We build control panels for machine tools. Each panel needs a small control power transformer to feed contactor coils and relays from the machine's supply.

1. Single phase, isolated, 100 VA continuous at 50 or 60 Hz. Input 240 or 480 V and output 120 or 240 V, in any combination, set at the panel with a screwdriver.
2. At nominal supply, output within 5% of nominal at full load. Unloaded, it must stay under the 110% that contactor coils allow.
3. Winding rise at most 55 C in still air. Cabinets reach 40 C and see damp and oil mist. No audible hum.
4. Withstand 2.5 kV for 60 s between input, output and frame.
5. Our panels are drilled 68 x 68 mm for M6 or 1/4 in screws, driven from the front.
6. At most 120 x 105 mm on the panel, 100 mm high and 2.2 kg.
7. Connections for 0.75 to 2.5 mm2 wires or fork lugs. Our drivers are set to 0.9 N m, with 80 N of push. A wire may be pulled with 50 N.
8. An earth point for an M4 ring lug.
9. On both the input and output sides, at least three tie points joined to no winding, for a later fuse kit. Leave somewhere for a clip-on finger guard to hold.
10. The unit is open gear in a locked cabinet. The panel supplies the fuses. A failed unit is replaced whole.
11. We need 40,000 a year. This is a middle-priced product: cost matters a lot, but a failure stops a machine.

The maker is a transformer shop that winds coils, presses metal and moulds its own plastics. Soldering is by hand, so joints must be few and easy to reach. Its moulding machines take tools with at most two slides.

---

**What the duty asks**

Full load is 0.83 A at 120 V. The hard cases are 50 Hz, where the flux is highest, and full load in a 40 C cabinet. The unloaded output is capped at 132 V, yet the loaded output may not fall below 114 V, so the winding drop has to be small. Mechanically, the terminals see more than the feet do: 0.9 N m, 80 N of push and 50 N of pull.

**Four ratios from two halves a side**

Each side gets two equal half windings. In parallel they give the lower voltage, in series the higher. Their ends lie in the order 1, 3, 2, 4 along the terminal row. Jumpers on the outer pairs put the halves in parallel, and one jumper on the middle pair puts them in series. Four jumpers cover every setting.

**How small the core can be**

A toroid would need all 2,274 turns passed through its hole, one coil at a time. Bobbins are wound several abreast, so I choose an EI core.

The core is 76.2 mm wide with a 25.4 mm tongue and a 41 mm stack of 0.5 mm M400-50A electrical steel. With 735 turns a half, 240 V at 50 Hz gives 240 / (4.44 x 50 x 735 x 0.00104 m2) = 1.41 T over the gross section, or about 1.46 T in the steel itself.

The next smaller core, with a 22 mm tongue and 11 x 33 mm windows, fails. With a 47 mm stack to keep the turns, the coil builds 12.7 mm where about 9.8 mm is free. Cutting the turns until it fits takes a stack near 68 mm, which makes the product about 135 mm long against 120.

The E and I sheets are stamped and interlocked in the die. Their proportions are scrapless: the windows of two facing E sheets yield two I sheets. Welding the I stack along both outer seams closes the joint against hum. Shallow flutes in the sheets take the bead.

**Fitting copper and insulation into 11.5 mm**

- **Primary half:** 735 turns of 0.265 mm wire in 7 layers, at 0.24 / 0.055 = 4.35 A/mm2.
- **Secondary half:** 402 turns of 0.375 mm wire in 6 layers, at 0.417 / 0.110 = 3.8 A/mm2.

With its films the coil builds 9.9 mm in the 11.5 mm between bobbin tube and outer leg. If it bows by a tenth it reaches 10.9 mm, still inside cheeks of 11.2 mm.

Three plies of film part primary from secondary. Margin tapes hold the primary 1.5 mm and the secondary 3 mm from the cheeks, so the path between them is 1.5 + 0.3 + 3 = 4.8 mm. These margins cost copper width, which is why the current density is high for a potted coil.

The bobbin is moulded in PBT-GF30 V0. Two slides form its winding channel, and its lead slots are open to the edge so that finished leads can be laid in.

**Output voltage, loaded and unloaded**

Unloaded: 240 x 402 / 735 = 131 V. At about 95 C the paralleled primary has 23.2 ohm and the secondary 7.6 ohm. The drop is 0.83 x (7.6 + 23.2 x 0.547²) = 12 V, which leaves 119 V.

**Keeping damp out without burying the core**

Varnish alone would leave the leads and solder joints open to oil mist. Potting the whole transformer in a box would cover the core faces that shed heat. So only the coil ends are enclosed. A moulded cup closes each end of the core, and epoxy fills the cup and its half of the windows. The resin stands 2.5 mm over the bobbin's top. The cup is a plain open shape that needs no slide.

**Sixteen terminals clear of the panel screws**

Four winding terminals and four tie points a side, in one row at 13 mm pitch, would make a block about 108 mm wide. That exceeds 105 mm and covers the panel screws. Two tiers of four keep the body to 55.6 mm, with the spare row 14.1 mm higher and set back.

The block is moulded in the same PBT, with one slide. Its lip lies on the I stack and its ledges on the cup's rim. Two notched webs reach 9 mm into the resin and lock there.

**Screws that can be retightened for years**

Each terminal is a 1 mm nickel-plated brass stamping lying on a brass insert. The screw pulls the insert up against the plate, so its tension closes in metal and doesn't load the plastic. Bay walls stop the plate from turning.

The screw is a bought No. 6-32 unit with captive lock washer and wire clamp. Backed out 2.5 mm, it lifts the clamp 2.1 mm and keeps about 3 mm of thread in the insert, even with a jumper fitted.

The lower terminals' tails run down into the resin and carry the solder eyes. That makes eight joints, all soldered while the block is still lifted. Each winding's own sleeved wire is the lead, so there are no splices.

**Feet and earth**

A single 86 x 95 x 3 mm base plate would weigh about 190 g. Two strips weigh under 90 g and do the same work. They are stamped in mild steel and welded under the core. The rear strip is 11.5 mm wider and carries a bought M4 clinch stud. The stud's first nut is tightened on bare steel before varnishing, and the ring lug seats on its top.

**Order of assembly**

1. Weld the feet to the E stack, clinch in the stud and tighten its first nut.
2. Wind the coil on the bobbin and drop it over the tongue. Press on and weld the I stack, mask the earth nut's top and the stud's thread, then varnish under vacuum.
3. Slide the cups' tabs under the bobbin and seal the cups to the core.
4. Set the inserts in the blocks, stake the terminals and solder the leads.
5. Seat the blocks and meter epoxy through their ports. Top up once the windows have filled.
6. Fit jumpers, screws, earth hardware and labels.

**Check against the brief**

1. Ratios: met with jumpers alone. Continuous 100 VA depends on the heat run in item 3.
2. Voltage: met by calculation, with 119 V loaded and 131 V (109.4%) unloaded. There is little in hand: a supply 1% high takes the unloaded output past 110%. The secondary halves should drop to 390 turns, for 127 V unloaded and about 116 V loaded, and the buyer must tell us how high the supply runs.
3. Rise: to be tested. Copper loses 0.48² x 23.2 + 0.83² x 7.6 = 10.6 W and iron about 4 W. I estimate 40 to 55 C, so there may be no margin. If the heat run goes over, the stack must grow, within the 12 mm and 0.38 kg left, to take fewer turns of thicker wire. Damp and hum are also to be tested.
4. 2.5 kV: to be tested.
5. Mounting: met on 68 x 68 mm, with an awkward reach. The screw axes stand 4.4 mm outside the cups' rims, so screws are set by hand and driven with a bare shaft. A socket doesn't pass, so the screws need a driving recess, which the buyer has yet to confirm.
6. Size and mass: met, at 108 x 95 x 89.5 mm and 1.82 kg.
7. Wires: the clamp opening is met, at 2.1 mm for a stranded 2.5 mm2 wire of about 2 mm. Torque, push and pull are to be tested.
8. Earth: met, M4.
9. Tie points: met, four a side. Lugs are there for the guard, but they taper upward and give a clip nothing to hook under. They need an undercut that takes at most one more slide, then the guard's hold is to be tested.
10. Open gear: met. There is no thermal cut-out, so a lasting overload is bounded only by the panel's fuses, 1 A slow on the 120 V output. Whether that opens before the coil overheats is still to be worked out; if not, a cut-out must be added. The potted coil can't be repaired.
11. Volume and cost: the processes suit 40,000 a year; not costed. The shop's limits are met, with two slides at most and eight hand-soldered joints.

design.py (build123d, millimetres) builds the pieces and their assembly, and ends with product, the parts list, where each made piece names the folder of its shop programs. Its other words: bodies: what moves as one, the first standing still; joins: how the copies of a body hold; order: each copy with the way it comes from, and how far; stands: false if it is held, hung or bolted down; mounted: what a wall, door or bench holds; part_of: the larger machine; in_place: wound, tied or threaded where it sits; yearly: how many are made in a year; spec: the ratings, loads, sizes and flows of such a product; tools: tool points with their payload; harnesses: wires and cables with their ends, holds and runs, cut to length.

FILE: design.py
"""Potted industrial control transformer, 100 VA, 240/480 V to 120/240 V, 50/60 Hz."""

from functools import cache
from itertools import pairwise
from math import cos, pi, radians, sin, tan

from build123d import *


ON_FLOOR = (Align.CENTER, Align.CENTER, Align.MIN)
BEHIND = (Align.MAX, Align.CENTER, Align.MIN)
DRAFT = tan(radians(1))  # walls of mouldings
RIB_DRAFT = tan(radians(0.6))  # ribs, bores and seats
SHUT_DRAFT = tan(radians(3))  # edges along which the mould's halves shut
WALL, ROOT_R = 1.5, 0.5  # of cups and blocks

# Core: EI core 76, scrapless; each stack is drawn solid, without the lines between its sheets
CORE_W, STACK, SHEET, CORE_R = 76.2, 41, 0.5, 0.3
LEG = CORE_W / 6  # outer legs, yokes and windows
TONGUE, WINDOW_H = 2 * LEG, 3 * LEG
SEAM_W, SEAM_DEPTH = 4, 0.4  # the hollow that the weld melts along each outer seam is stamped as a flute

# Feet: slots on a square for M6 or 1/4 in panel screws
FOOT_L, FOOT_W, FOOT_T = 86, 15.5, 3
MOUNT, SLOT_L, SLOT_W = 68, 12, 7.5
EAR, STUD_Y = 11.5, 12  # the rear foot is that much wider, and has the earth stud that far behind its slots

# Earth terminal: clinch stud, washer ISO 7089, spring washer DIN 127 B and two nuts ISO 4032. The first nut is tightened on the bare
# foot and sealed in by the varnish; an M4 ring lug seats on its plated top
STUD_D, STUD_L, STUD_TIP = 4, 15, 0.5
WASHER_D, WASHER_HOLE, WASHER_T = 9, 4.3, 0.8
SPRING_D, SPRING_HOLE, SPRING_T = 7.6, 4.1, 0.9
EARTH_NUT_AF, EARTH_NUT_H, EARTH_NUT_EDGE = 7, 3.2, 0.6

# Bobbin: EI bobbin 76, its bore 0.6 over the stack and 0.4 over the tongue; ribs keep it clear of the cups' tabs
STACK_PLAY, TONGUE_PLAY, TUBE_L, TUBE_W, TUBE_R = 0.6, 0.4, 44.4, 27.8, 1
BOBBIN_H, CHEEK_T, CHEEK_REACH = 36.7, 1.2, 11.2  # the cheeks stand beyond the coil even where it bows by a tenth
STAND_PITCH, STAND_L, STAND_T, STAND_H = 16, 48, 1, 1.1
LEAD_PITCH, LEAD_SLOT, LEAD_INSET = 6, 1.6, 0.6

# Coil: the build of each layer from the bobbin outward, layer on layer, and the data of each half winding (IEC 60317, grade 1)
LAYERS = {"Inner primary": 2.1, "Primary interleaf": 0.1, "Outer primary": 2.1, "Barrier": 0.3,
          "Inner secondary": 2.5, "Secondary interleaf": 0.1, "Outer secondary": 2.5, "Coil wrap": 0.2}
PRIMARY = {"turns": 735, "wire": 0.265, "volts": 240, "amps": 0.24}  # 7 layers of 105, 0.297 over the enamel
SECONDARY = {"turns": 402, "wire": 0.375, "volts": 131, "amps": 0.417}  # 6 layers of 67, 0.414 over the enamel; 120 V at full load
# Margin tape at both ends of each winding. The films run from cheek to cheek and the coil is varnished under vacuum:
# 4.8 of sealed creepage from primary to secondary, and from secondary to core
MARGINS = {"primary": 1.5, "secondary": 3}
COIL_H, COIL_BUILD = BOBBIN_H - 2 * CHEEK_T, sum(LAYERS.values())
WINDINGS, WRAPS = list(LAYERS)[::2], list(LAYERS)[1::2]

# Coil cup: x from the core's face, z from its underside
CUP_L, CUP_LOW_L, CUP_W, CUP_H, CUP_R = 30.8, 25.8, 55.2, 45, 5
CUP_STEP, FLARE_H, FLARE, RIM_T, RESIN_H = 32.5, 5.4, 2, 1, 44
SILL_H, TAB_L, TAB_W, TAB_T, TAB_LEAD = 4.5, 8, 12.2, 0.8, 1.5  # sill and tabs slide under the varnished bobbin

# Terminal block: x from the core's face, z from the underside of its ledges
BLOCK_L, BLOCK_W, BLOCK_R = 31.1, 55.6, 5.3
LOW_DECK, TOP_DECK, TOWER_IN, TOWER_OUT = 10.6, 24.7, 3.5, 19.1
SKIRT_H, SKIRT_IN = 2.5, 0.7  # the skirt centres the block in the cup's flare
ANCHOR_IN, ANCHOR_OUT, ANCHOR_H = 19.3, 28.8, 10  # two webs reach deep into the resin
KEY_X, KEY_Z, KEY_H = 25.3, -5.5, 2.6  # the resin locks into a notch in each
PORT_W, PORT_H = 3.6, 4  # the resin is metered in and topped up through a port in the outer wall
LIP_Z, LIP_L, LIP_W, GUSSET, GUSSET_T = 9.5, 3.1, 63.4, 4, 1.2  # the lip lies on the I stack
POLES, PITCH, LOW_SCREW, TOP_SCREW = 4, 13, 26.2, 15.2
BACK_X, BACK_R, BAY_H, BAY_WALL, SET_BACK = 7.9, 1, 4.7, 2, 0.1
FIN_T, FIN_H, FIN_R, TOP_FIN_X, LOW_FIN_X, FIN_DROP = 1, 7.8, 3, 22.3, 33.5, 2.5
END_WALL_Y, END_WALL_X, END_WALL_R = 25.5, 26.7, 2.5
LEDGE_X, LEDGE_L, LEDGE_H, LEDGE_OUT = 13.3, 14.8, 2, 1.8
LUG_PITCH, LUG_L, LUG_H, LUG_OUT = 10.5, 3.3, 4.3, 1.4
MARK_X, MARK, MARK_DEPTH = 5.9, 3, 0.4  # sunk fields for the terminals' numbers
WELL_DEPTH, WELL_FLOOR = 7.6, 1.2  # a closed well for each nut and the tip of its screw
BOSS_W, BOSS_R, TAIL_WALL, TAIL_PLAY = 8.8, 2, 1.2, 0.2  # the boss round it, through which a terminal's tail slips
BOSS_H, BAY_BACK = WELL_DEPTH + WELL_FLOOR, TOP_SCREW - BACK_X - WALL  # each bay's back wall stands that far behind its screw

# Terminal: from the screw's axis and the deck. Its tail is staked under the boss; in the lower row its eye is cast into the resin
TERMINAL_T, TERMINAL_W, TERMINAL_NOSE, TERMINAL_IN, TERMINAL_OUT, TERMINAL_BEND = 1, 10.4, 7.6, 3.2, 3.3, 0.8
TAIL_X, TAIL_W, TAIL_L, TIP_W, EYE, EYE_Z = 5, 5, 17.6, 3.2, 1.2, 16
SHOULDER_H, STAKED_W, SCREW_HOLE = 1.5, 6.5, 3.7
NUT_D, NUT_H = 4.8, 6.35  # the nut under it is a knurled insert, set hot and flush, by which the screw holds the plate down

# SEMS terminal screw No. 6-32 x 3/8 (ASME B18.13): the thread is rolled behind the lock washer and the wire clamp, which ride on its neck
THREAD, THREAD_PITCH, SCREW_L, NECK_D, NECK_L, CAPTIVE_HOLE = 3.5, 25.4 / 32, 9.5, 2.9, 2.4, 3.1
HEAD_D, HEAD_H, HEAD_RIM, DRIVE_W, DRIVE_D, SLOT_DEPTH, CROSS_DEPTH = 6.8, 2.4, 0.4, 1, 4.2, 1.3, 2
LOCK_D, LOCK_T, LOCK_GAP = 6.3, 0.8, 0.3

# Its wire clamp: the straight back edge slides on the bay's back wall and keeps it square; the coined ridge under it bites the wire
CLAMP_W, CLAMP_T, CLAMP_IN, CLAMP_OUT, CLAMP_LIP, CLAMP_BEND, CLAMP_ANGLE = 7.6, 0.8, 5.6, 3.2, 0.9, 0.8, 25
CLAMP_R, RIDGE_W, RIDGE_H, RIDGE_ANGLE, DENT_W, DENT_H = 0.6, 3, 0.4, 30, 1.4, 0.25
CLAMP_H = RIDGE_H + CLAMP_T

# Jumper: a stepped bridge over a barrier; sizes to the middle of the strip
JUMPER_T, JUMPER_W, JUMPER_L, JUMPER_BEND = 0.5, 6.6, 21, 0.4
JUMPER_H, JUMPER_TOP, JUMPER_LEGS, JUMPER_KNEE = 8, 2.1, 3.6, 4.3
FORK_W, FORK_R, FORK_LEAD = 4, 1.8, 0.6  # flared forks slide under the loosened clamps

# Leads: each winding's own wire in a sleeve, with no splice, long enough to be soldered while the block is lifted.
# The slack hangs in the cup and is potted: (x, y inward of the tail, z) from the block
LEAD_L, LEAD_LOOP = 60, [(15.5, 4.5, -2.5), (15.5, 4.5, -25), (16.5, 0, -25), (16.5, 0, -5.4)]

# Labels, left blank
FILM, LABEL_W, LABEL_DROP, LABEL_R, STICKER_L, STICKER_W, STICKER_Z = 0.1, 25.4, 15.3, 0.6, 12, 4.2, 48

# Heights in the product, and the rows
WINDOW_Z = FOOT_T + LEG
SEAM_Z = WINDOW_Z + WINDOW_H
TOP_Z = SEAM_Z + LEG
BOBBIN_Z = WINDOW_Z + STAND_H
CUP_Z = WINDOW_Z + TAB_T - SILL_H
BLOCK_Z = TOP_Z - LIP_Z
LIP_TOP = LIP_Z + WALL
TURNS = (180, 0)  # of the primary's side and the secondary's
BAYS = [(k - (POLES - 1) / 2) * PITCH for k in range(POLES)]
TIERS = [(LOW_SCREW, LOW_DECK, BLOCK_L - LOW_DECK * DRAFT),  # the screws' x, the deck's height and its outer edge
         (TOP_SCREW, TOP_DECK, TOWER_OUT - (TOP_DECK - LOW_DECK) * DRAFT)]


def tub(reach, width, radius, rows):
    """A body with round corners, reaching both ways along x, through rows of (z, inset)."""
    with BuildPart() as body:
        for z, inset in rows:
            with BuildSketch(Plane.XY.offset(z)):
                RectangleRounded(2 * (reach - inset), width - 2 * inset, radius - inset)
        loft(ruled=True)
    return body.part


def outline(corners):
    """A face through corners (u, v) or (u, v, radius)."""
    with BuildSketch() as face:
        Polygon(*[c[:2] for c in corners], align=None)
        for u, v, radius in (c for c in corners if len(c) == 3):
            fillet(face.vertices().sort_by_distance((u, v, 0))[0], radius)
    return face.sketch


def rib(corners, thickness, draft=RIB_DRAFT):
    """An upright plate of that outline in x and z, of that thickness at its top and drafted downward."""
    low, top = min(c[1] for c in corners), max(c[1] for c in corners)
    side = [(thickness / 2 + (top - z) * draft, z) for z in (low - 1, top + 1)]
    with BuildPart() as plate:
        with BuildSketch(Plane.XZ):
            add(outline(corners))
        extrude(amount=CORE_W, both=True)
        with BuildSketch(Plane.YZ):
            Polygon(*side, *[(-y, z) for y, z in side[::-1]], align=None)
        extrude(amount=CORE_W, both=True, mode=Mode.INTERSECT)
    return plate.part


def strip(path, thickness, radius):
    """The section of a bent strip whose middle runs along the path."""
    with BuildSketch() as section:
        with BuildLine():
            FilletPolyline(*path, radius=radius + thickness / 2)
        trace(line_width=thickness)
    return section.sketch


def both_ways(path):
    """A path that starts on the middle line, with its mirror image."""
    return [(-u, v) for u, v in path[:0:-1]] + path[1:]


def make_foot():
    with BuildPart() as foot:
        with BuildSketch():
            Rectangle(FOOT_L, FOOT_W)
            with GridLocations(MOUNT, 0, 2, 1):
                SlotOverall(SLOT_L, SLOT_W, mode=Mode.SUBTRACT)
        extrude(amount=FOOT_T)
    return foot.part


def make_rear_foot():
    with BuildPart() as foot:
        add(make_foot())
        with Locations((0, (FOOT_W + EAR) / 2, 0)):
            Box(FOOT_L, EAR, FOOT_T, align=ON_FLOOR)
        with Locations((0, STUD_Y, 0)):
            Hole(STUD_D / 2)
    return foot.part


def make_earth_stud():
    with BuildPart() as stud:
        Cylinder(STUD_D / 2, STUD_L, align=ON_FLOOR)
        chamfer(stud.edges().sort_by(Axis.Z)[-1], STUD_TIP)
    return stud.part


def make_washer(outside, hole, thickness, gap=0):
    """A plain washer or, with a gap, a spring washer as it is pressed flat."""
    with BuildPart() as washer:
        Cylinder(outside / 2, thickness, align=ON_FLOOR)
        Hole(hole / 2)
        if gap:
            Box(outside, gap, thickness, align=BEHIND, mode=Mode.SUBTRACT)
    return washer.part


def make_earth_nut():
    with BuildPart() as nut:
        Cylinder(EARTH_NUT_AF / 2 + EARTH_NUT_EDGE, EARTH_NUT_H, align=ON_FLOOR)
        chamfer(nut.edges().filter_by(GeomType.CIRCLE), EARTH_NUT_EDGE)
        with BuildSketch():
            RegularPolygon(EARTH_NUT_AF / 2, 6, major_radius=False)
        extrude(amount=EARTH_NUT_H, mode=Mode.INTERSECT)
        Hole(STUD_D / 2)
    return nut.part


def seam_flutes(z):
    """The section of the two weld flutes at that height."""
    radius = SEAM_W**2 / (8 * SEAM_DEPTH) + SEAM_DEPTH / 2
    with BuildSketch() as flutes:
        with Locations((0, z)), GridLocations(CORE_W + 2 * (radius - SEAM_DEPTH), 0, 2, 1):
            Circle(radius)
    return flutes.sketch


def make_e_stack():
    with BuildPart() as stack:
        with BuildSketch(Plane.YZ):
            Rectangle(CORE_W, LEG + WINDOW_H, align=(Align.CENTER, Align.MIN))
            with Locations((0, LEG)), GridLocations(TONGUE + LEG, 0, 2, 1):
                Rectangle(LEG, WINDOW_H, align=(Align.CENTER, Align.MIN), mode=Mode.SUBTRACT)
            add(seam_flutes(LEG + WINDOW_H), mode=Mode.SUBTRACT)
        extrude(amount=STACK / 2, both=True)
    return stack.part


def make_i_stack():
    with BuildPart() as stack:
        with BuildSketch(Plane.YZ) as sheet:
            Rectangle(CORE_W, LEG, align=(Align.CENTER, Align.MIN))
            fillet(sheet.vertices().group_by(Axis.Y)[-1], CORE_R)
            add(seam_flutes(0), mode=Mode.SUBTRACT)
        extrude(amount=STACK / 2, both=True)
    return stack.part


def coil_room(build):
    """The bobbin's plan at that build, over its whole height."""
    with BuildPart() as blank:
        with BuildSketch():
            RectangleRounded(TUBE_L + 2 * build, TUBE_W + 2 * build, TUBE_R + build)
        extrude(amount=BOBBIN_H)
    return blank.part


def winding_channel(reach):
    """The room between the bobbin's cheeks, which opens toward both sides for draft."""
    low = CHEEK_T - reach * RIB_DRAFT
    with BuildPart() as channel:
        with BuildSketch(Plane.YZ):
            Polygon((0, CHEEK_T), (reach, low), (reach, BOBBIN_H - low), (0, BOBBIN_H - CHEEK_T),
                    (-reach, BOBBIN_H - low), (-reach, low), align=None)
        extrude(amount=reach, both=True)
    return channel.part


def cheeks():
    return coil_room(CHEEK_REACH) - winding_channel(TUBE_L)


def bobbin_bore():
    with BuildPart() as bore:
        for z in (-STAND_H, BOBBIN_H / 2, BOBBIN_H):
            draft = 2 * abs(z - BOBBIN_H / 2) * RIB_DRAFT
            with BuildSketch(Plane.XY.offset(z)):
                Rectangle(STACK + STACK_PLAY + draft, TONGUE + TONGUE_PLAY + draft)
        loft(ruled=True)
    return bore.part


def make_bobbin():
    x, y = TUBE_L / 2, TUBE_W / 2
    end = [(x - y * RIB_DRAFT, -y, TUBE_R), (x, 0), (x - y * RIB_DRAFT, y, TUBE_R)]
    with BuildPart() as bobbin:
        add(cheeks())
        with BuildSketch():  # tube
            add(outline(end + [(-u, -v, *r) for u, v, *r in end]))
        extrude(amount=BOBBIN_H)
        with Locations((0, 0, -STAND_H)), GridLocations(STAND_PITCH, 0, 2, 1):  # ribs, on the floor of the core's windows
            Box(STAND_T, STAND_L, STAND_H, align=ON_FLOOR)
        add(bobbin_bore(), mode=Mode.SUBTRACT)
        with BuildSketch(Plane.XY.offset(BOBBIN_H)):  # lead slots in the upper cheek
            with GridLocations(TUBE_L + 2 * CHEEK_REACH, LEAD_PITCH, 2, POLES):
                SlotOverall(2 * CHEEK_REACH - LEAD_SLOT / 4, LEAD_SLOT)
        extrude(amount=-CHEEK_T, mode=Mode.SUBTRACT)
    return bobbin.part


def build_under(name):
    """How much is wound on the bobbin before that layer."""
    return sum(list(LAYERS.values())[:list(LAYERS).index(name)])


def coil_ring(inner, outer):
    """The coil's plan between two builds."""
    with BuildSketch() as plan:
        for build, mode in ((outer, Mode.ADD), (inner, Mode.SUBTRACT)):
            RectangleRounded(TUBE_L + 2 * build, TUBE_W + 2 * build, TUBE_R + build, mode=mode)
    return plan.sketch


def margin(winding):
    return MARGINS[winding.split()[1]]


def make_winding(name):
    """Half a winding, as the room that it fills between its margins."""
    with BuildPart() as winding:
        with BuildSketch(Plane.XY.offset(margin(name))):
            add(coil_ring(build_under(name), build_under(name) + LAYERS[name]))
        extrude(amount=COIL_H - 2 * margin(name))
    return winding.part


def winding_end(side, pole):
    """The winding that ends at that pole, the number of that end, and where it leaves the winding.
    From the last pole on, the ends lie as 1, 3, 2, 4: the inner half starts at 1 and finishes at 2, the outer one runs from 3 to 4."""
    number = (4, 2, 3, 1)[pole]
    name = WINDINGS[2 * side + (number > 2)]
    depth = LEAD_INSET if number % 2 else LAYERS[name] - LEAD_INSET
    return name, number, (TUBE_L / 2 + build_under(name) + depth, BAYS[pole] / PITCH * LEAD_PITCH, COIL_H - margin(name))


def make_wrap(name):
    """A wrap of film from cheek to cheek. The margin tapes of the winding under it are drawn in one with it"""
    winding, side = WINDINGS[WRAPS.index(name)], WRAPS.index(name) // 2
    exits = [place for owner, _, place in (winding_end(side, pole) for pole in range(POLES)) if owner == winding]
    middle = (TUBE_L + LAYERS[winding]) / 2 + build_under(winding)
    with BuildPart() as wrap:
        with BuildSketch():
            add(coil_ring(build_under(winding), build_under(name) + LAYERS[name]))
        extrude(amount=COIL_H)
        add(make_winding(winding), mode=Mode.SUBTRACT)
        with Locations(*[Rot(0, 0, TURNS[side]) * Pos(middle, y, z) for _, y, z in exits]):  # the sleeved leads cross the upper margin
            Box(LAYERS[winding], LEAD_SLOT, margin(winding), align=ON_FLOOR, mode=Mode.SUBTRACT)
    return wrap.part


def cup_body(wall, rim):
    """The cup's stepped and flared shape, that far inside its skin."""
    neck = CUP_H - FLARE_H
    floor, step = [(z, wall + (neck - z) * DRAFT) for z in (wall, CUP_STEP + wall)]
    with BuildPart() as body:
        add(tub(CUP_LOW_L, CUP_W, CUP_R, [floor, step]))
        fillet(body.edges().group_by(Axis.Z)[0], ROOT_R)
        add(tub(CUP_L, CUP_W, CUP_R, [step, (neck, wall), (CUP_H, rim - FLARE)]))
    return body.part


def cup_room():
    with BuildPart() as room:
        add(cup_body(WALL, RIM_T))
        with Locations((WALL, 0, 0)):  # sill
            Box(CORE_W, CORE_W, SILL_H, align=BEHIND, mode=Mode.SUBTRACT)
    return room.part


def make_coil_cup():
    lean = (CUP_H - SILL_H) * RIB_DRAFT
    flange = [(0, 0), (WALL - SILL_H * RIB_DRAFT, 0), (WALL + lean, CUP_H), (lean, CUP_H), (0, SILL_H)]
    with BuildPart() as cup:
        add(cup_body(0, 0))
        with Locations((WALL / 2, 0, 0)):  # open toward the core
            Box(CORE_W, CORE_W, CUP_H, align=BEHIND, mode=Mode.SUBTRACT)
        add(rib(flange, CUP_W + 2 * FLARE, -SHUT_DRAFT))
        add(cup_room(), mode=Mode.SUBTRACT)
        with Locations((0, 0, SILL_H - TAB_T)), GridLocations(0, TONGUE + LEG, 1, 2):  # tabs, into the core's windows
            Box(TAB_L, TAB_W, TAB_T, align=BEHIND)
        chamfer(cup.edges().filter_by(Axis.Z).group_by(Axis.X)[0], TAB_LEAD)
    return cup.part


def block_steps(wall, foot, *radius):
    """The block's two tiers, that far inside its skin; its back begins at x = foot."""
    lip, low, top = LIP_TOP - wall, LOW_DECK - wall, TOP_DECK - wall
    inner, outer = TOWER_IN + wall, TOWER_OUT - wall
    return rib([(foot, -SKIRT_H), (BLOCK_L + 1, -SKIRT_H), (BLOCK_L + 1, low), (outer, low), (outer - (top - low) * DRAFT, top, *radius),
                (inner + (top - lip) * DRAFT, top, *radius), (inner, lip), (wall, lip, *radius)], CORE_W)


def lower_back(wall):
    """Behind the lower bays the tower's wall steps out to guide their clamps; that far inside its skin"""
    x, low, top = LOW_SCREW - BAY_BACK - wall, LOW_DECK - wall - 1, TOP_DECK - wall
    return rib([(TOP_SCREW, low), (x + DRAFT, low), (x - (TOP_DECK - LOW_DECK) * DRAFT, top), (TOP_SCREW, top)], 2 * (BAYS[-1] - wall) + BOSS_W)


def boss(start, end, deck):
    """The boss under one bay."""
    shape = tub((end - start) / 2, BOSS_W, BOSS_R, [(deck - BOSS_H, BOSS_H * RIB_DRAFT), (deck, 0)])
    return Pos((start + end) / 2, 0, 0) * shape


def well(depth):
    """The drafted hole for a nut, to that depth under the deck."""
    with BuildPart() as hole:
        Cone(NUT_D / 2 - depth * RIB_DRAFT, NUT_D / 2, depth, align=(Align.CENTER, Align.CENTER, Align.MAX))
    return hole.part


def tail_socket():
    """The drafted socket for a terminal's tail, eased for the inside of its bend."""
    back, front, lean = -TAIL_X - (TERMINAL_T + TAIL_PLAY) / 2, -TAIL_X + (TERMINAL_T + TAIL_PLAY) / 2, BOSS_H * RIB_DRAFT
    return rib([(back, -BOSS_H), (front, -BOSS_H), (front + lean, -TERMINAL_BEND), (front + TERMINAL_BEND, 0), (back - lean, 0)],
               TAIL_W + TAIL_PLAY + 2 * lean, -RIB_DRAFT)


def key_notch(end):
    """The notch in the anchors, which opens outward as far as x = end."""
    near, far = KEY_H / 2, KEY_H / 2 + (end - KEY_X) * SHUT_DRAFT
    return rib([(KEY_X, KEY_Z - near, ROOT_R), (end, KEY_Z - far), (end, KEY_Z + far), (KEY_X, KEY_Z + near, ROOT_R)], 3 * PITCH, 0)


def anchor():
    """A web from the lower deck down into the resin, between two tails."""
    root, wall, lean = LOW_DECK - 1, BLOCK_L - 1, ANCHOR_H * DRAFT
    return rib([(ANCHOR_IN, root), (ANCHOR_IN + 2 * lean, -ANCHOR_H, 1), (ANCHOR_OUT - lean, -ANCHOR_H, 1), (ANCHOR_OUT, KEY_Z + KEY_H / 2),
                (wall, -SKIRT_H), (wall, root)], WALL, -RIB_DRAFT) - key_notch(BLOCK_L)


def block_room():
    with BuildPart() as room:
        add(tub(BLOCK_L, BLOCK_W, BLOCK_R, [(z, WALL + z * DRAFT) for z in (-SKIRT_H, TOP_DECK)]))
        add(block_steps(WALL, WALL - LIP_TOP * DRAFT, ROOT_R), mode=Mode.INTERSECT)
        add(lower_back(WALL))
        for x, deck, edge in TIERS:
            with GridLocations(0, PITCH, 1, POLES):
                add(boss(x - TAIL_X - TERMINAL_T / 2 - TAIL_WALL, edge + 2 * WALL, deck), mode=Mode.SUBTRACT)
        add(rib([(LOW_SCREW, -SKIRT_H), (BLOCK_L + 1, -SKIRT_H), (BLOCK_L + 1 - PORT_H * SHUT_DRAFT, PORT_H), (LOW_SCREW, PORT_H)], PORT_W, DRAFT))  # port
    return room.part


def fin(start, radius):
    """A barrier between two bays, over both tiers."""
    top, low, foot = TOP_DECK + FIN_H, LOW_DECK + FIN_H, LOW_DECK - FIN_DROP
    lean = (top - low) * RIB_DRAFT
    root = [(start, TOP_DECK - 1), (TOWER_OUT - 1, TOP_DECK - 1), (TOWER_OUT - 1, LOW_DECK - 1), (BLOCK_L - 1, LOW_DECK - 1), (BLOCK_L - 1, foot - 1)]
    return rib(root + [(LOW_FIN_X + lean, foot + 1, FIN_R), (LOW_FIN_X, low, FIN_R), (TOP_FIN_X + lean, low),
                       (TOP_FIN_X, top, FIN_R), (start + lean, top, radius)], FIN_T)


def bay_wall(start, end, deck, thickness, radius):
    return rib([(start, deck - 1), (end, deck - 1), (end - BAY_H * DRAFT, deck + BAY_H, radius), (start, deck + BAY_H)], thickness)


@cache
def make_terminal_block():
    back = BACK_X + WALL / 2
    with BuildPart() as block:
        add(block_steps(0, (LIP_TOP + SKIRT_H) * RIB_DRAFT))
        with GridLocations(0, (BLOCK_W - FIN_T) / 2, 1, 3):  # gussets
            add(rib([(TOWER_IN - GUSSET, LIP_TOP), (TOWER_IN + 1, LIP_TOP), (TOWER_IN + 1, LIP_TOP + GUSSET + 1)], GUSSET_T))
        with BuildSketch(Plane.XY.offset(TOP_DECK)), Locations((back, 0)):  # back wall of the upper bays
            Rectangle(WALL, CORE_W)
        extrude(amount=BAY_H, taper=1)
        add(tub(BLOCK_L, BLOCK_W, BLOCK_R, [(-SKIRT_H, SKIRT_IN), (0, 0), (CORE_W, CORE_W * DRAFT)]), mode=Mode.INTERSECT)
        fillet(block.edges().group_by(Axis.Z)[-1].filter_by(Axis.X), BACK_R)
        add(rib([(-LIP_L, LIP_Z), (0, LIP_Z), (LIP_Z * RIB_DRAFT, 0), (WALL + LIP_TOP * DRAFT, 0), (WALL, LIP_TOP), (-LIP_L, LIP_TOP)],
                LIP_W, SHUT_DRAFT))  # lip, and the plate against the I stack's face
        add(lower_back(0))
        with GridLocations(0, 2 * PITCH, 1, 2):
            add(fin(BACK_X + SET_BACK, ROOT_R))
        add(fin(back, FIN_R + 1))
        for (_, deck, edge), start in zip(TIERS, (TOWER_OUT - 1, back)):
            with GridLocations(0, PITCH, 1, POLES - 1):
                add(bay_wall(start, edge - SET_BACK, deck, BAY_WALL, ROOT_R))
            with GridLocations(0, 2 * END_WALL_Y, 1, 2):
                add(bay_wall(start, min(END_WALL_X, edge - SET_BACK), deck, FIN_T, END_WALL_R))
        with BuildSketch(), Locations((LEDGE_X, 0)):  # ledges, which seat on the cup's rim
            Rectangle(LEDGE_L, BLOCK_W + 2 * LEDGE_OUT)
        extrude(amount=LEDGE_H, taper=1)
        with BuildSketch(), Locations((LEDGE_X, 0)), GridLocations(LUG_PITCH, 0, 2, 1):  # lugs for a clip-on finger guard
            Rectangle(LUG_L, BLOCK_W + 2 * LUG_OUT)
        extrude(amount=LUG_H, taper=1)
        add(block_room(), mode=Mode.SUBTRACT)
        with GridLocations(0, 2 * PITCH, 1, 2):
            add(anchor())
        with Locations(*[(x, 0, deck) for x, deck, _ in TIERS]), GridLocations(0, PITCH, 1, POLES):
            add([well(WELL_DEPTH), tail_socket()], mode=Mode.SUBTRACT)
        with Locations((MARK_X, 0, TOP_DECK - MARK_DEPTH)), GridLocations(0, PITCH, 1, POLES):
            Box(MARK, MARK, MARK_DEPTH, align=ON_FLOOR, mode=Mode.SUBTRACT)
    return block.part


def make_potting():
    """The resin in one cup and in its half of the core's windows, in the cup's coordinates."""
    # It also runs into the narrow gaps over the sill, behind the block and round the cheeks. There it isn't drawn
    bobbin = Pos(-STACK / 2, 0, BOBBIN_Z - CUP_Z)
    with BuildPart() as resin:
        add(cup_room())
        Box(CORE_W, CORE_W, RESIN_H, align=(Align.MIN, Align.CENTER, Align.MIN), mode=Mode.INTERSECT)
        with Locations(bobbin * Pos(0, 0, CHEEK_T)):
            Box(STACK / 2, TONGUE + 2 * LEG, COIL_H, align=(Align.MIN, Align.CENTER, Align.MIN))
        add([bobbin * cheeks(), bobbin * coil_room(COIL_BUILD)], mode=Mode.SUBTRACT)
        add(Pos(0, 0, BLOCK_Z - CUP_Z) * make_terminal_block(), mode=Mode.SUBTRACT)
        with Locations((LOW_SCREW, 0, BLOCK_Z - CUP_Z + LOW_DECK)), GridLocations(0, PITCH, 1, POLES):
            add(make_terminal(), mode=Mode.SUBTRACT)
        Box(2 * WALL, CORE_W, BOBBIN_Z - CUP_Z, align=ON_FLOOR, mode=Mode.SUBTRACT)
        with Locations((0, 0, BLOCK_Z - CUP_Z - SKIRT_H)):
            Box(WALL, CORE_W, SKIRT_H, align=ON_FLOOR, mode=Mode.SUBTRACT)
    return resin.part


def plate_corners():
    """One edge of the terminal's plate as (x, half width): its shoulders bear on the walls of the bay."""
    return [(TERMINAL_OUT, TERMINAL_NOSE / 2), (0, TERMINAL_W / 2, 1), (-TERMINAL_IN, TERMINAL_W / 2, TERMINAL_T / 2), (-TERMINAL_IN, TAIL_W / 2)]


def tail_corners(width):
    """One edge of the terminal's tail as (half width, depth under the deck), with its shoulders spread to that width."""
    shoulder = BOSS_H + SHOULDER_H * (TAIL_W - TIP_W) / (width - TIP_W)
    spread = [(TAIL_W / 2, BOSS_H), (width / 2, BOSS_H)] if width > TAIL_W else []
    return [(TAIL_W / 2, TERMINAL_BEND + TERMINAL_T), *spread, (width / 2, shoulder), (TIP_W / 2, shoulder), (TIP_W / 2, TAIL_L, 1)]


def terminal_path(depth):
    """The middle of the terminal's strip in x and z, from the screw down the tail to that depth."""
    return [(0, TERMINAL_T / 2), (-TAIL_X, TERMINAL_T / 2), (-TAIL_X, -depth)]


def make_terminal(width=STAKED_W):
    plate, tail = plate_corners(), tail_corners(width)
    with BuildPart() as terminal:
        with BuildSketch():
            add(outline(plate + [(x, -y, *r) for x, y, *r in plate[::-1]]))
        extrude(amount=TERMINAL_T)
        with BuildSketch(Plane.XZ):
            add(strip(terminal_path(tail[0][1]), TERMINAL_T, TERMINAL_BEND))
        extrude(amount=TAIL_W / 2, both=True)
        with BuildSketch(Plane.YZ.offset(-TAIL_X)):
            add(outline([(-y, -z, *r) for y, z, *r in tail] + [(y, -z, *r) for y, z, *r in tail[::-1]]))
            with Locations((0, -EYE_Z)):  # solder eye
                Circle(EYE / 2, mode=Mode.SUBTRACT)
        extrude(amount=TERMINAL_T / 2, both=True)
        Hole(SCREW_HOLE / 2)
    return terminal.part


def make_terminal_nut():
    """The insert as it lies in its well, without its knurls"""
    with BuildPart() as nut:
        add(well(NUT_H))
        Hole(THREAD / 2)
    return nut.part


def make_wire_clamp():
    angle = radians(CLAMP_ANGLE)
    corner = (CLAMP_BEND + CLAMP_T / 2) * tan(angle / 2)
    x, z, lip = CLAMP_OUT + corner, RIDGE_H + CLAMP_T / 2, corner + CLAMP_LIP
    with BuildPart() as clamp:
        with BuildSketch(Plane.XZ):
            add(strip([(-CLAMP_IN, z), (x, z), (x + lip * cos(angle), z - lip * sin(angle))], CLAMP_T, CLAMP_BEND))
            with Locations((0, RIDGE_H / 2)):  # ridge, whose flanks lead the wire in
                Trapezoid(RIDGE_W, RIDGE_H, RIDGE_ANGLE, rotation=180)
            with Locations((0, CLAMP_H - DENT_H / 2)):
                Trapezoid(DENT_W, DENT_H, RIDGE_ANGLE, rotation=180, mode=Mode.SUBTRACT)
        extrude(amount=CLAMP_W / 2, both=True)
        fillet(clamp.faces().filter_by(GeomType.PLANE).sort_by(Axis.X)[-1].edges().sort_by(SortBy.LENGTH)[:2], CLAMP_R)
        Hole(CAPTIVE_HOLE / 2)
    return clamp.part


def jumper_path():
    """The middle of the jumper's strip in y and z, from the top of the bridge to one end."""
    top, leg, foot = JUMPER_TOP / 2, JUMPER_LEGS / 2, JUMPER_T / 2
    return [(0, JUMPER_H), (top, JUMPER_H), (top, JUMPER_KNEE + leg - top), (leg, JUMPER_KNEE), (leg, foot), (JUMPER_L / 2, foot)]


def fork_corners():
    """The notch of a fork, from its screw's axis."""
    edge = [(-JUMPER_W / 2 - FORK_LEAD, FORK_W / 2 + 2 * FORK_LEAD), (FORK_LEAD - JUMPER_W / 2, FORK_W / 2), (FORK_W / 2, FORK_W / 2, FORK_R)]
    return [(x, -y, *r) for x, y, *r in edge] + edge[::-1]


def make_jumper():
    with BuildPart() as jumper:
        with BuildSketch(Plane.YZ):
            add(strip(both_ways(jumper_path()), JUMPER_T, JUMPER_BEND))
        extrude(amount=JUMPER_W / 2, both=True)
        with BuildSketch(), GridLocations(0, PITCH, 1, 2):
            add(outline(fork_corners()))
        extrude(amount=JUMPER_T, mode=Mode.SUBTRACT)
    return jumper.part


def make_terminal_screw():
    shank, neck, head, tip = THREAD / 2, NECK_D / 2, HEAD_D / 2, THREAD_PITCH / 2
    with BuildPart() as screw:
        with BuildSketch(Plane.XZ):
            with BuildLine():
                Polyline((0, HEAD_H), (0, -SCREW_L), (shank - tip, -SCREW_L), (shank, tip - SCREW_L),
                         (shank, -NECK_L), (neck, -NECK_L), (neck, 0), (head, 0), (head, HEAD_RIM))
                EllipticalCenterArc((0, HEAD_RIM), head, HEAD_H - HEAD_RIM, start_angle=0, arc_size=90)
            make_face()
        revolve(axis=Axis.Z)
        with Locations((0, 0, HEAD_H - SLOT_DEPTH)):  # slot
            Box(HEAD_D, DRIVE_W, SLOT_DEPTH, align=ON_FLOOR, mode=Mode.SUBTRACT)
        for plane in (Plane.XZ, Plane.YZ):  # cross recess
            with BuildSketch(plane), Locations((0, HEAD_H)):
                Trapezoid(DRIVE_D, CROSS_DEPTH, 55, rotation=180, align=(Align.CENTER, Align.MIN))
            extrude(amount=DRIVE_W / 2, both=True, mode=Mode.SUBTRACT)
    return screw.part


def label_path():
    """The middle of the label's film in y and z, from the top of the core down one face."""
    return [(0, FILM / 2), ((CORE_W + FILM) / 2, FILM / 2), ((CORE_W + FILM) / 2, -LABEL_DROP)]


def make_rating_label():
    with BuildPart() as label:
        with BuildSketch(Plane.YZ):
            add(strip(both_ways(label_path()), FILM, CORE_R))
        extrude(amount=LABEL_W / 2, both=True)
        fillet(label.edges().filter_by(Axis.Y).group_by(Axis.Z)[0], LABEL_R)
    return label.part


def make_code_sticker():
    with BuildPart() as sticker:
        Box(STICKER_L, STICKER_W, FILM, align=ON_FLOOR)
    return sticker.part


# Places: the primary's side, then the secondary's. On each, the lower row ends the windings and is jumpered in parallel
# (240 V in, 120 V out); one jumper on the middle pair puts the halves in series.
# The upper rows are joined to no winding: they take a fuse kit
SIDES = [Rot(0, 0, turn) * Pos(STACK / 2, 0, 0) for turn in TURNS]
COIL = Pos(0, 0, BOBBIN_Z + CHEEK_T)
EARTH = Pos(0, MOUNT / 2 + STUD_Y, 0)
LUG_SEAT = EARTH * Pos(0, 0, FOOT_T + EARTH_NUT_H)
TERMINALS = [side * Pos(x, y, BLOCK_Z + deck) for side in SIDES for x, deck, _ in TIERS for y in BAYS]
JUMPERS = [side * Pos(LOW_SCREW, y, BLOCK_Z + LOW_DECK + TERMINAL_T) for side in SIDES for y in (-PITCH, PITCH)]
CLAMPS = [side * Pos(x, y, BLOCK_Z + deck + TERMINAL_T + jumper)
          for side in SIDES for (x, deck, _), jumper in zip(TIERS, (JUMPER_T, 0)) for y in BAYS]

if __name__ == "__main__":
    cup, potting, block, terminal, nut = make_coil_cup(), make_potting(), make_terminal_block(), make_terminal(), make_terminal_nut()
    jumper, clamp, washer, screw = make_jumper(), make_wire_clamp(), make_washer(LOCK_D, CAPTIVE_HOLE, LOCK_T, LOCK_GAP), make_terminal_screw()
    assembly = Compound(children=[
        Pos(0, -MOUNT / 2, 0) * make_foot(),  # Foot-1
        Pos(0, MOUNT / 2, 0) * make_rear_foot(),  # Rear foot-1
        EARTH * make_earth_stud(),  # Earth stud-1
        EARTH * Pos(0, 0, FOOT_T) * make_earth_nut(),  # Earth nut-1
        LUG_SEAT * make_washer(WASHER_D, WASHER_HOLE, WASHER_T),  # Earth washer-1
        LUG_SEAT * Pos(0, 0, WASHER_T) * make_washer(SPRING_D, SPRING_HOLE, SPRING_T, LOCK_GAP),  # Earth lock washer-1
        LUG_SEAT * Pos(0, 0, WASHER_T + SPRING_T) * make_earth_nut(),  # Earth nut-2
        Pos(0, 0, FOOT_T) * make_e_stack(),  # E stack-1
        Pos(0, 0, SEAM_Z) * make_i_stack(),  # I stack-1
        Pos(0, 0, BOBBIN_Z) * make_bobbin(),  # Bobbin-1
        COIL * make_winding("Inner primary"),  # Inner primary-1
        COIL * make_wrap("Primary interleaf"),  # Primary interleaf-1
        COIL * make_winding("Outer primary"),  # Outer primary-1
        COIL * make_wrap("Barrier"),  # Barrier-1
        COIL * make_winding("Inner secondary"),  # Inner secondary-1
        COIL * make_wrap("Secondary interleaf"),  # Secondary interleaf-1
        COIL * make_winding("Outer secondary"),  # Outer secondary-1
        COIL * make_wrap("Coil wrap"),  # Coil wrap-1
        *[side * Pos(0, 0, CUP_Z) * cup for side in SIDES],  # Coil cup
        *[side * Pos(0, 0, CUP_Z) * potting for side in SIDES],  # Potting
        *[side * Pos(0, 0, BLOCK_Z) * block for side in SIDES],  # Terminal block
        *[place * nut for place in TERMINALS],  # Terminal nut
        *[place * terminal for place in TERMINALS],  # Terminal
        *[place * jumper for place in JUMPERS],  # Jumper
        *[place * clamp for place in CLAMPS],  # Wire clamp
        *[place * Pos(0, 0, CLAMP_H) * washer for place in CLAMPS],  # Lock washer
        *[place * Pos(0, 0, CLAMP_H + LOCK_T) * screw for place in CLAMPS],  # Terminal screw
        Pos(0, 0, TOP_Z) * make_rating_label(),  # Rating label-1
        Location((0, -CORE_W / 2, STICKER_Z), (90, 0, 0)) * make_code_sticker(),  # Code sticker-1
    ])


def copies(name, count, after=0):
    return [f"{name}-{after + n + 1}" for n in range(count)]


def made(material, finish, *names, **more):
    return {name: {"folder": name.lower().replace(" ", "_"), "material": material, "finish": finish, **more} for name in names}


def thread(male, start, end):
    return [{"male": male, "d": THREAD, "pitch": THREAD_PITCH, "from": [0, 0, start], "to": [0, 0, end]}]


def lead(side, pole):
    """The lead to one terminal."""
    def at(*point):
        return list((SIDES[side] * Pos(*point)).position)

    (winding, number, (u, v, w)), data, y = winding_end(side, pole), (PRIMARY, SECONDARY)[side], BAYS[pole]
    net, coil = f"{'HX'[side]}{number}", at(u - STACK / 2, v, BOBBIN_Z + CHEEK_T + w)
    eye = at(LOW_SCREW - TAIL_X - TERMINAL_T / 2, y, BLOCK_Z + LOW_DECK - EYE_Z)
    loop = [(u - STACK / 2, v, BLOCK_Z + LEAD_LOOP[0][2])] + [(x, y - inward * y / abs(y), BLOCK_Z + z) for x, inward, z in LEAD_LOOP]
    return {"name": f"Lead {net}", "after": "I stack-1",
            "ends": {"coil": {"on": f"{winding}-1", "by": "lead", "at": coil, "out": [0, 0, 1]},
                     "eye": {"on": IN_BLOCK[side + 1][pole], "by": "solder", "at": eye, "out": [1 - 2 * side, 0, 0]}},
            "runs": [{"via": ["coil", LEAD_L, *[at(*point) for point in loop], "eye"], "dressed": True}],
            "wires": [[net, "coil.1", "eye.1", f"{pi / 4 * data['wire']**2:.3f} mm2 PTFE {('red', 'blue')[side]}", data["amps"]]]}


CORE, WOUND = ["E stack-1", "I stack-1"], [f"{name}-1" for name in LAYERS]
IN_BLOCK, NUTS = [{n: copies(name, 2 * POLES, 2 * POLES * (n - 1)) for n in (1, 2)} for name in ("Terminal", "Terminal nut")]
SEMS = {"bought": "SEMS terminal screw No. 6-32 x 3/8, slot and cross recess, with captive lock washer and wire clamp, nickel plated", "finish": "nickel"}
ABOVE, BELOW = {"from": [0, 0, 1], "travel": 60}, {"from": [0, 0, -1], "travel": 20}

product = {
    "name": "Industrial control transformer, 100 VA",
    "yearly": 40000,
    "pieces": {
        **made("mild steel S235", "black paint", "Foot", "Rear foot"),
        **made("electrical steel M400-50A", "#2b2c30 paint", "E stack", "I stack"),  # paint, here and on the feet, is a dip in black varnish
        **made("PBT-GF30 V0", "#e6dfc8 plastic", "Bobbin"),
        **made("copper winding", "copper", *WINDINGS),
        **made("insulation winding", "#e0c040 plastic", *WRAPS),  # polyester film
        **made("PBT-GF30 V0", "#1c1d21 plastic", "Coil cup", "Terminal block"),
        **made("cast epoxy", "#0c0c0e plastic", "Potting"),
        **made("brass C260", "nickel", "Terminal", set=True),
        **made("brass C260", "nickel", "Jumper"),
        **made("polyester film", "white plastic", "Rating label", "Code sticker"),
        "Terminal nut": {"bought": "knurled heat-set insert No. 6-32 x 1/4, brass", "material": "brass", "finish": "brass",
                         "grams": 0.45, "threads": thread(False, 0, -NUT_H)},
        "Terminal screw": {**SEMS, "material": "steel", "grams": 1, "threads": thread(True, -NECK_L, -SCREW_L)},
        "Lock washer": {**SEMS, "material": "spring steel", "grams": 0.15},
        "Wire clamp": {**SEMS, "material": "steel", "grams": 0.45},
        "Earth stud": {"bought": f"STUD M4x{STUD_L}"},
        "Earth washer": {"bought": "ISO7089 M4"},
        "Earth lock washer": {"bought": "spring lock washer M4, DIN 127 B, 4.1 x 7.6 x 0.9", "material": "spring steel", "finish": "zinc steel", "grams": 0.19},
        "Earth nut": {"bought": "ISO4032 M4"},
    },
    "part_of": "machine control panel",
    "stands": False,
    "mounted": ["Foot-1", "Rear foot-1"],
    "bodies": {"transformer": []},
    "joins": [
        *[[name, "E stack-1", "weld"] for name in ("Foot-1", "Rear foot-1", "I stack-1")],  # TIG across the sheets, on the two outer faces only
        ["Earth stud-1", "Rear foot-1", "press"],  # clinched; its flush head and groove aren't drawn
        *[[outer, inner, "glue"] for inner, outer in pairwise(["E stack-1", "Bobbin-1", *WOUND])],  # baked varnish
        # Each cup is bedded on the core with sealant, in a jig, to keep the resin in; the bead fills the flange's draft
        *[[f"Coil cup-{n}", "E stack-1", "glue"] for n in (1, 2)],
        *[[f"Potting-{n}", name, "glue"] for n in (1, 2) for name in (f"Coil cup-{n}", f"Terminal block-{n}", "Bobbin-1", "Coil wrap-1", *CORE)],
        *[[f"Potting-{n}", name, "glue"] for n in (1, 2) for name in IN_BLOCK[n][:POLES]],
        *[[name, f"Terminal block-{n}", "press"] for n in (1, 2) for name in NUTS[n]],  # set hot
        *[[name, f"Terminal block-{n}", "stake"] for n in (1, 2) for name in IN_BLOCK[n]],
        *[["Rating label-1", name, "glue"] for name in CORE], ["Code sticker-1", "E stack-1", "glue"],
    ],
    "order": [
        {"put": ["E stack-1"]},
        {"put": ["Foot-1", "Rear foot-1"], **BELOW},
        {"put": ["Earth stud-1"], **BELOW},  # after the weld beside it, which would burn its zinc
        {"put": ["Earth nut-1"], **ABOVE},
        {"group": "coil", "steps": [{"put": ["Bobbin-1"]}, *[{"put": [name], "in_place": "wound"} for name in WOUND]]},
        {"put": ["@coil"], **ABOVE},
        {"put": ["I stack-1"], **ABOVE},
        {"put": ["Coil cup-1"], "from": [-1, 0, 0], "travel": 30},
        {"put": ["Coil cup-2"], "from": [1, 0, 0], "travel": 30},
        *[{"group": f"block {n}", "steps": [{"put": [f"Terminal block-{n}"]}, {"put": NUTS[n], **ABOVE}, {"put": IN_BLOCK[n], **ABOVE}]} for n in (1, 2)],
        {"put": ["@block 1"], **ABOVE},
        {"put": ["@block 2"], **ABOVE},
        *[{"put": [name], "in_place": "poured"} for name in copies("Potting", 2)],  # through the ports; topped up once it has filled the core's windows
        {"put": copies("Jumper", len(JUMPERS)), **ABOVE},
        *[{"put": [f"{name}-{n + 1}" for name in ("Terminal screw", "Lock washer", "Wire clamp")], **ABOVE} for n in range(len(CLAMPS))],
        *[{"put": [name], **ABOVE} for name in ("Earth washer-1", "Earth lock washer-1", "Earth nut-2")],
        {"put": ["Rating label-1"], **ABOVE},
        {"put": ["Code sticker-1"], "from": [0, -1, 0], "travel": 20},
    ],
    "harnesses": [lead(side, pole) for side in (0, 1) for pole in range(POLES)],
    # Open gear without a fuse of its own: the panel gives it 0.5 A at 480 V (1 A at 240 V) and 1 A slow on the 120 V output.
    # Volts and amps are the primary's with its halves in series; jumpered in parallel it is rated 240 V, 0.42 A. A shorted 120 V output carries 10 A
    "spec": {"volts": 480, "amps": 0.21, "hz": 50, "watts": 100, "watts_lost": 14.5, "ka": 0.01, "cooling": "AN", "ip": 0,
             "size": [108, 95, 89.5], "grams": 1820,
             "mates": [["E stack-1", "EI core 76"], ["Bobbin-1", "EI bobbin 76"], ["Foot-1", "holes 68"], ["Terminal nut-1", "6-32"], ["Earth stud-1", "M4"]],
             "swap": {"pull": [0, 0, 1], "grip": "I stack-1", "release": "panel screws", "live": False, "tools": True},
             "loads": [{"on": "Terminal screw-9", "newtons": 80, "way": [0, 0, -1]},  # a screwdriver's push
                       {"on": "Terminal-12", "newtons": 50, "way": [1, 0, 0]},  # pulls on a 2.5 mm2 wire
                       {"on": "Terminal-16", "newtons": 50, "way": [1, 0, 0]},
                       {"on": "Terminal-13", "newtons": 50, "way": [0, 0, 1]}]},
}
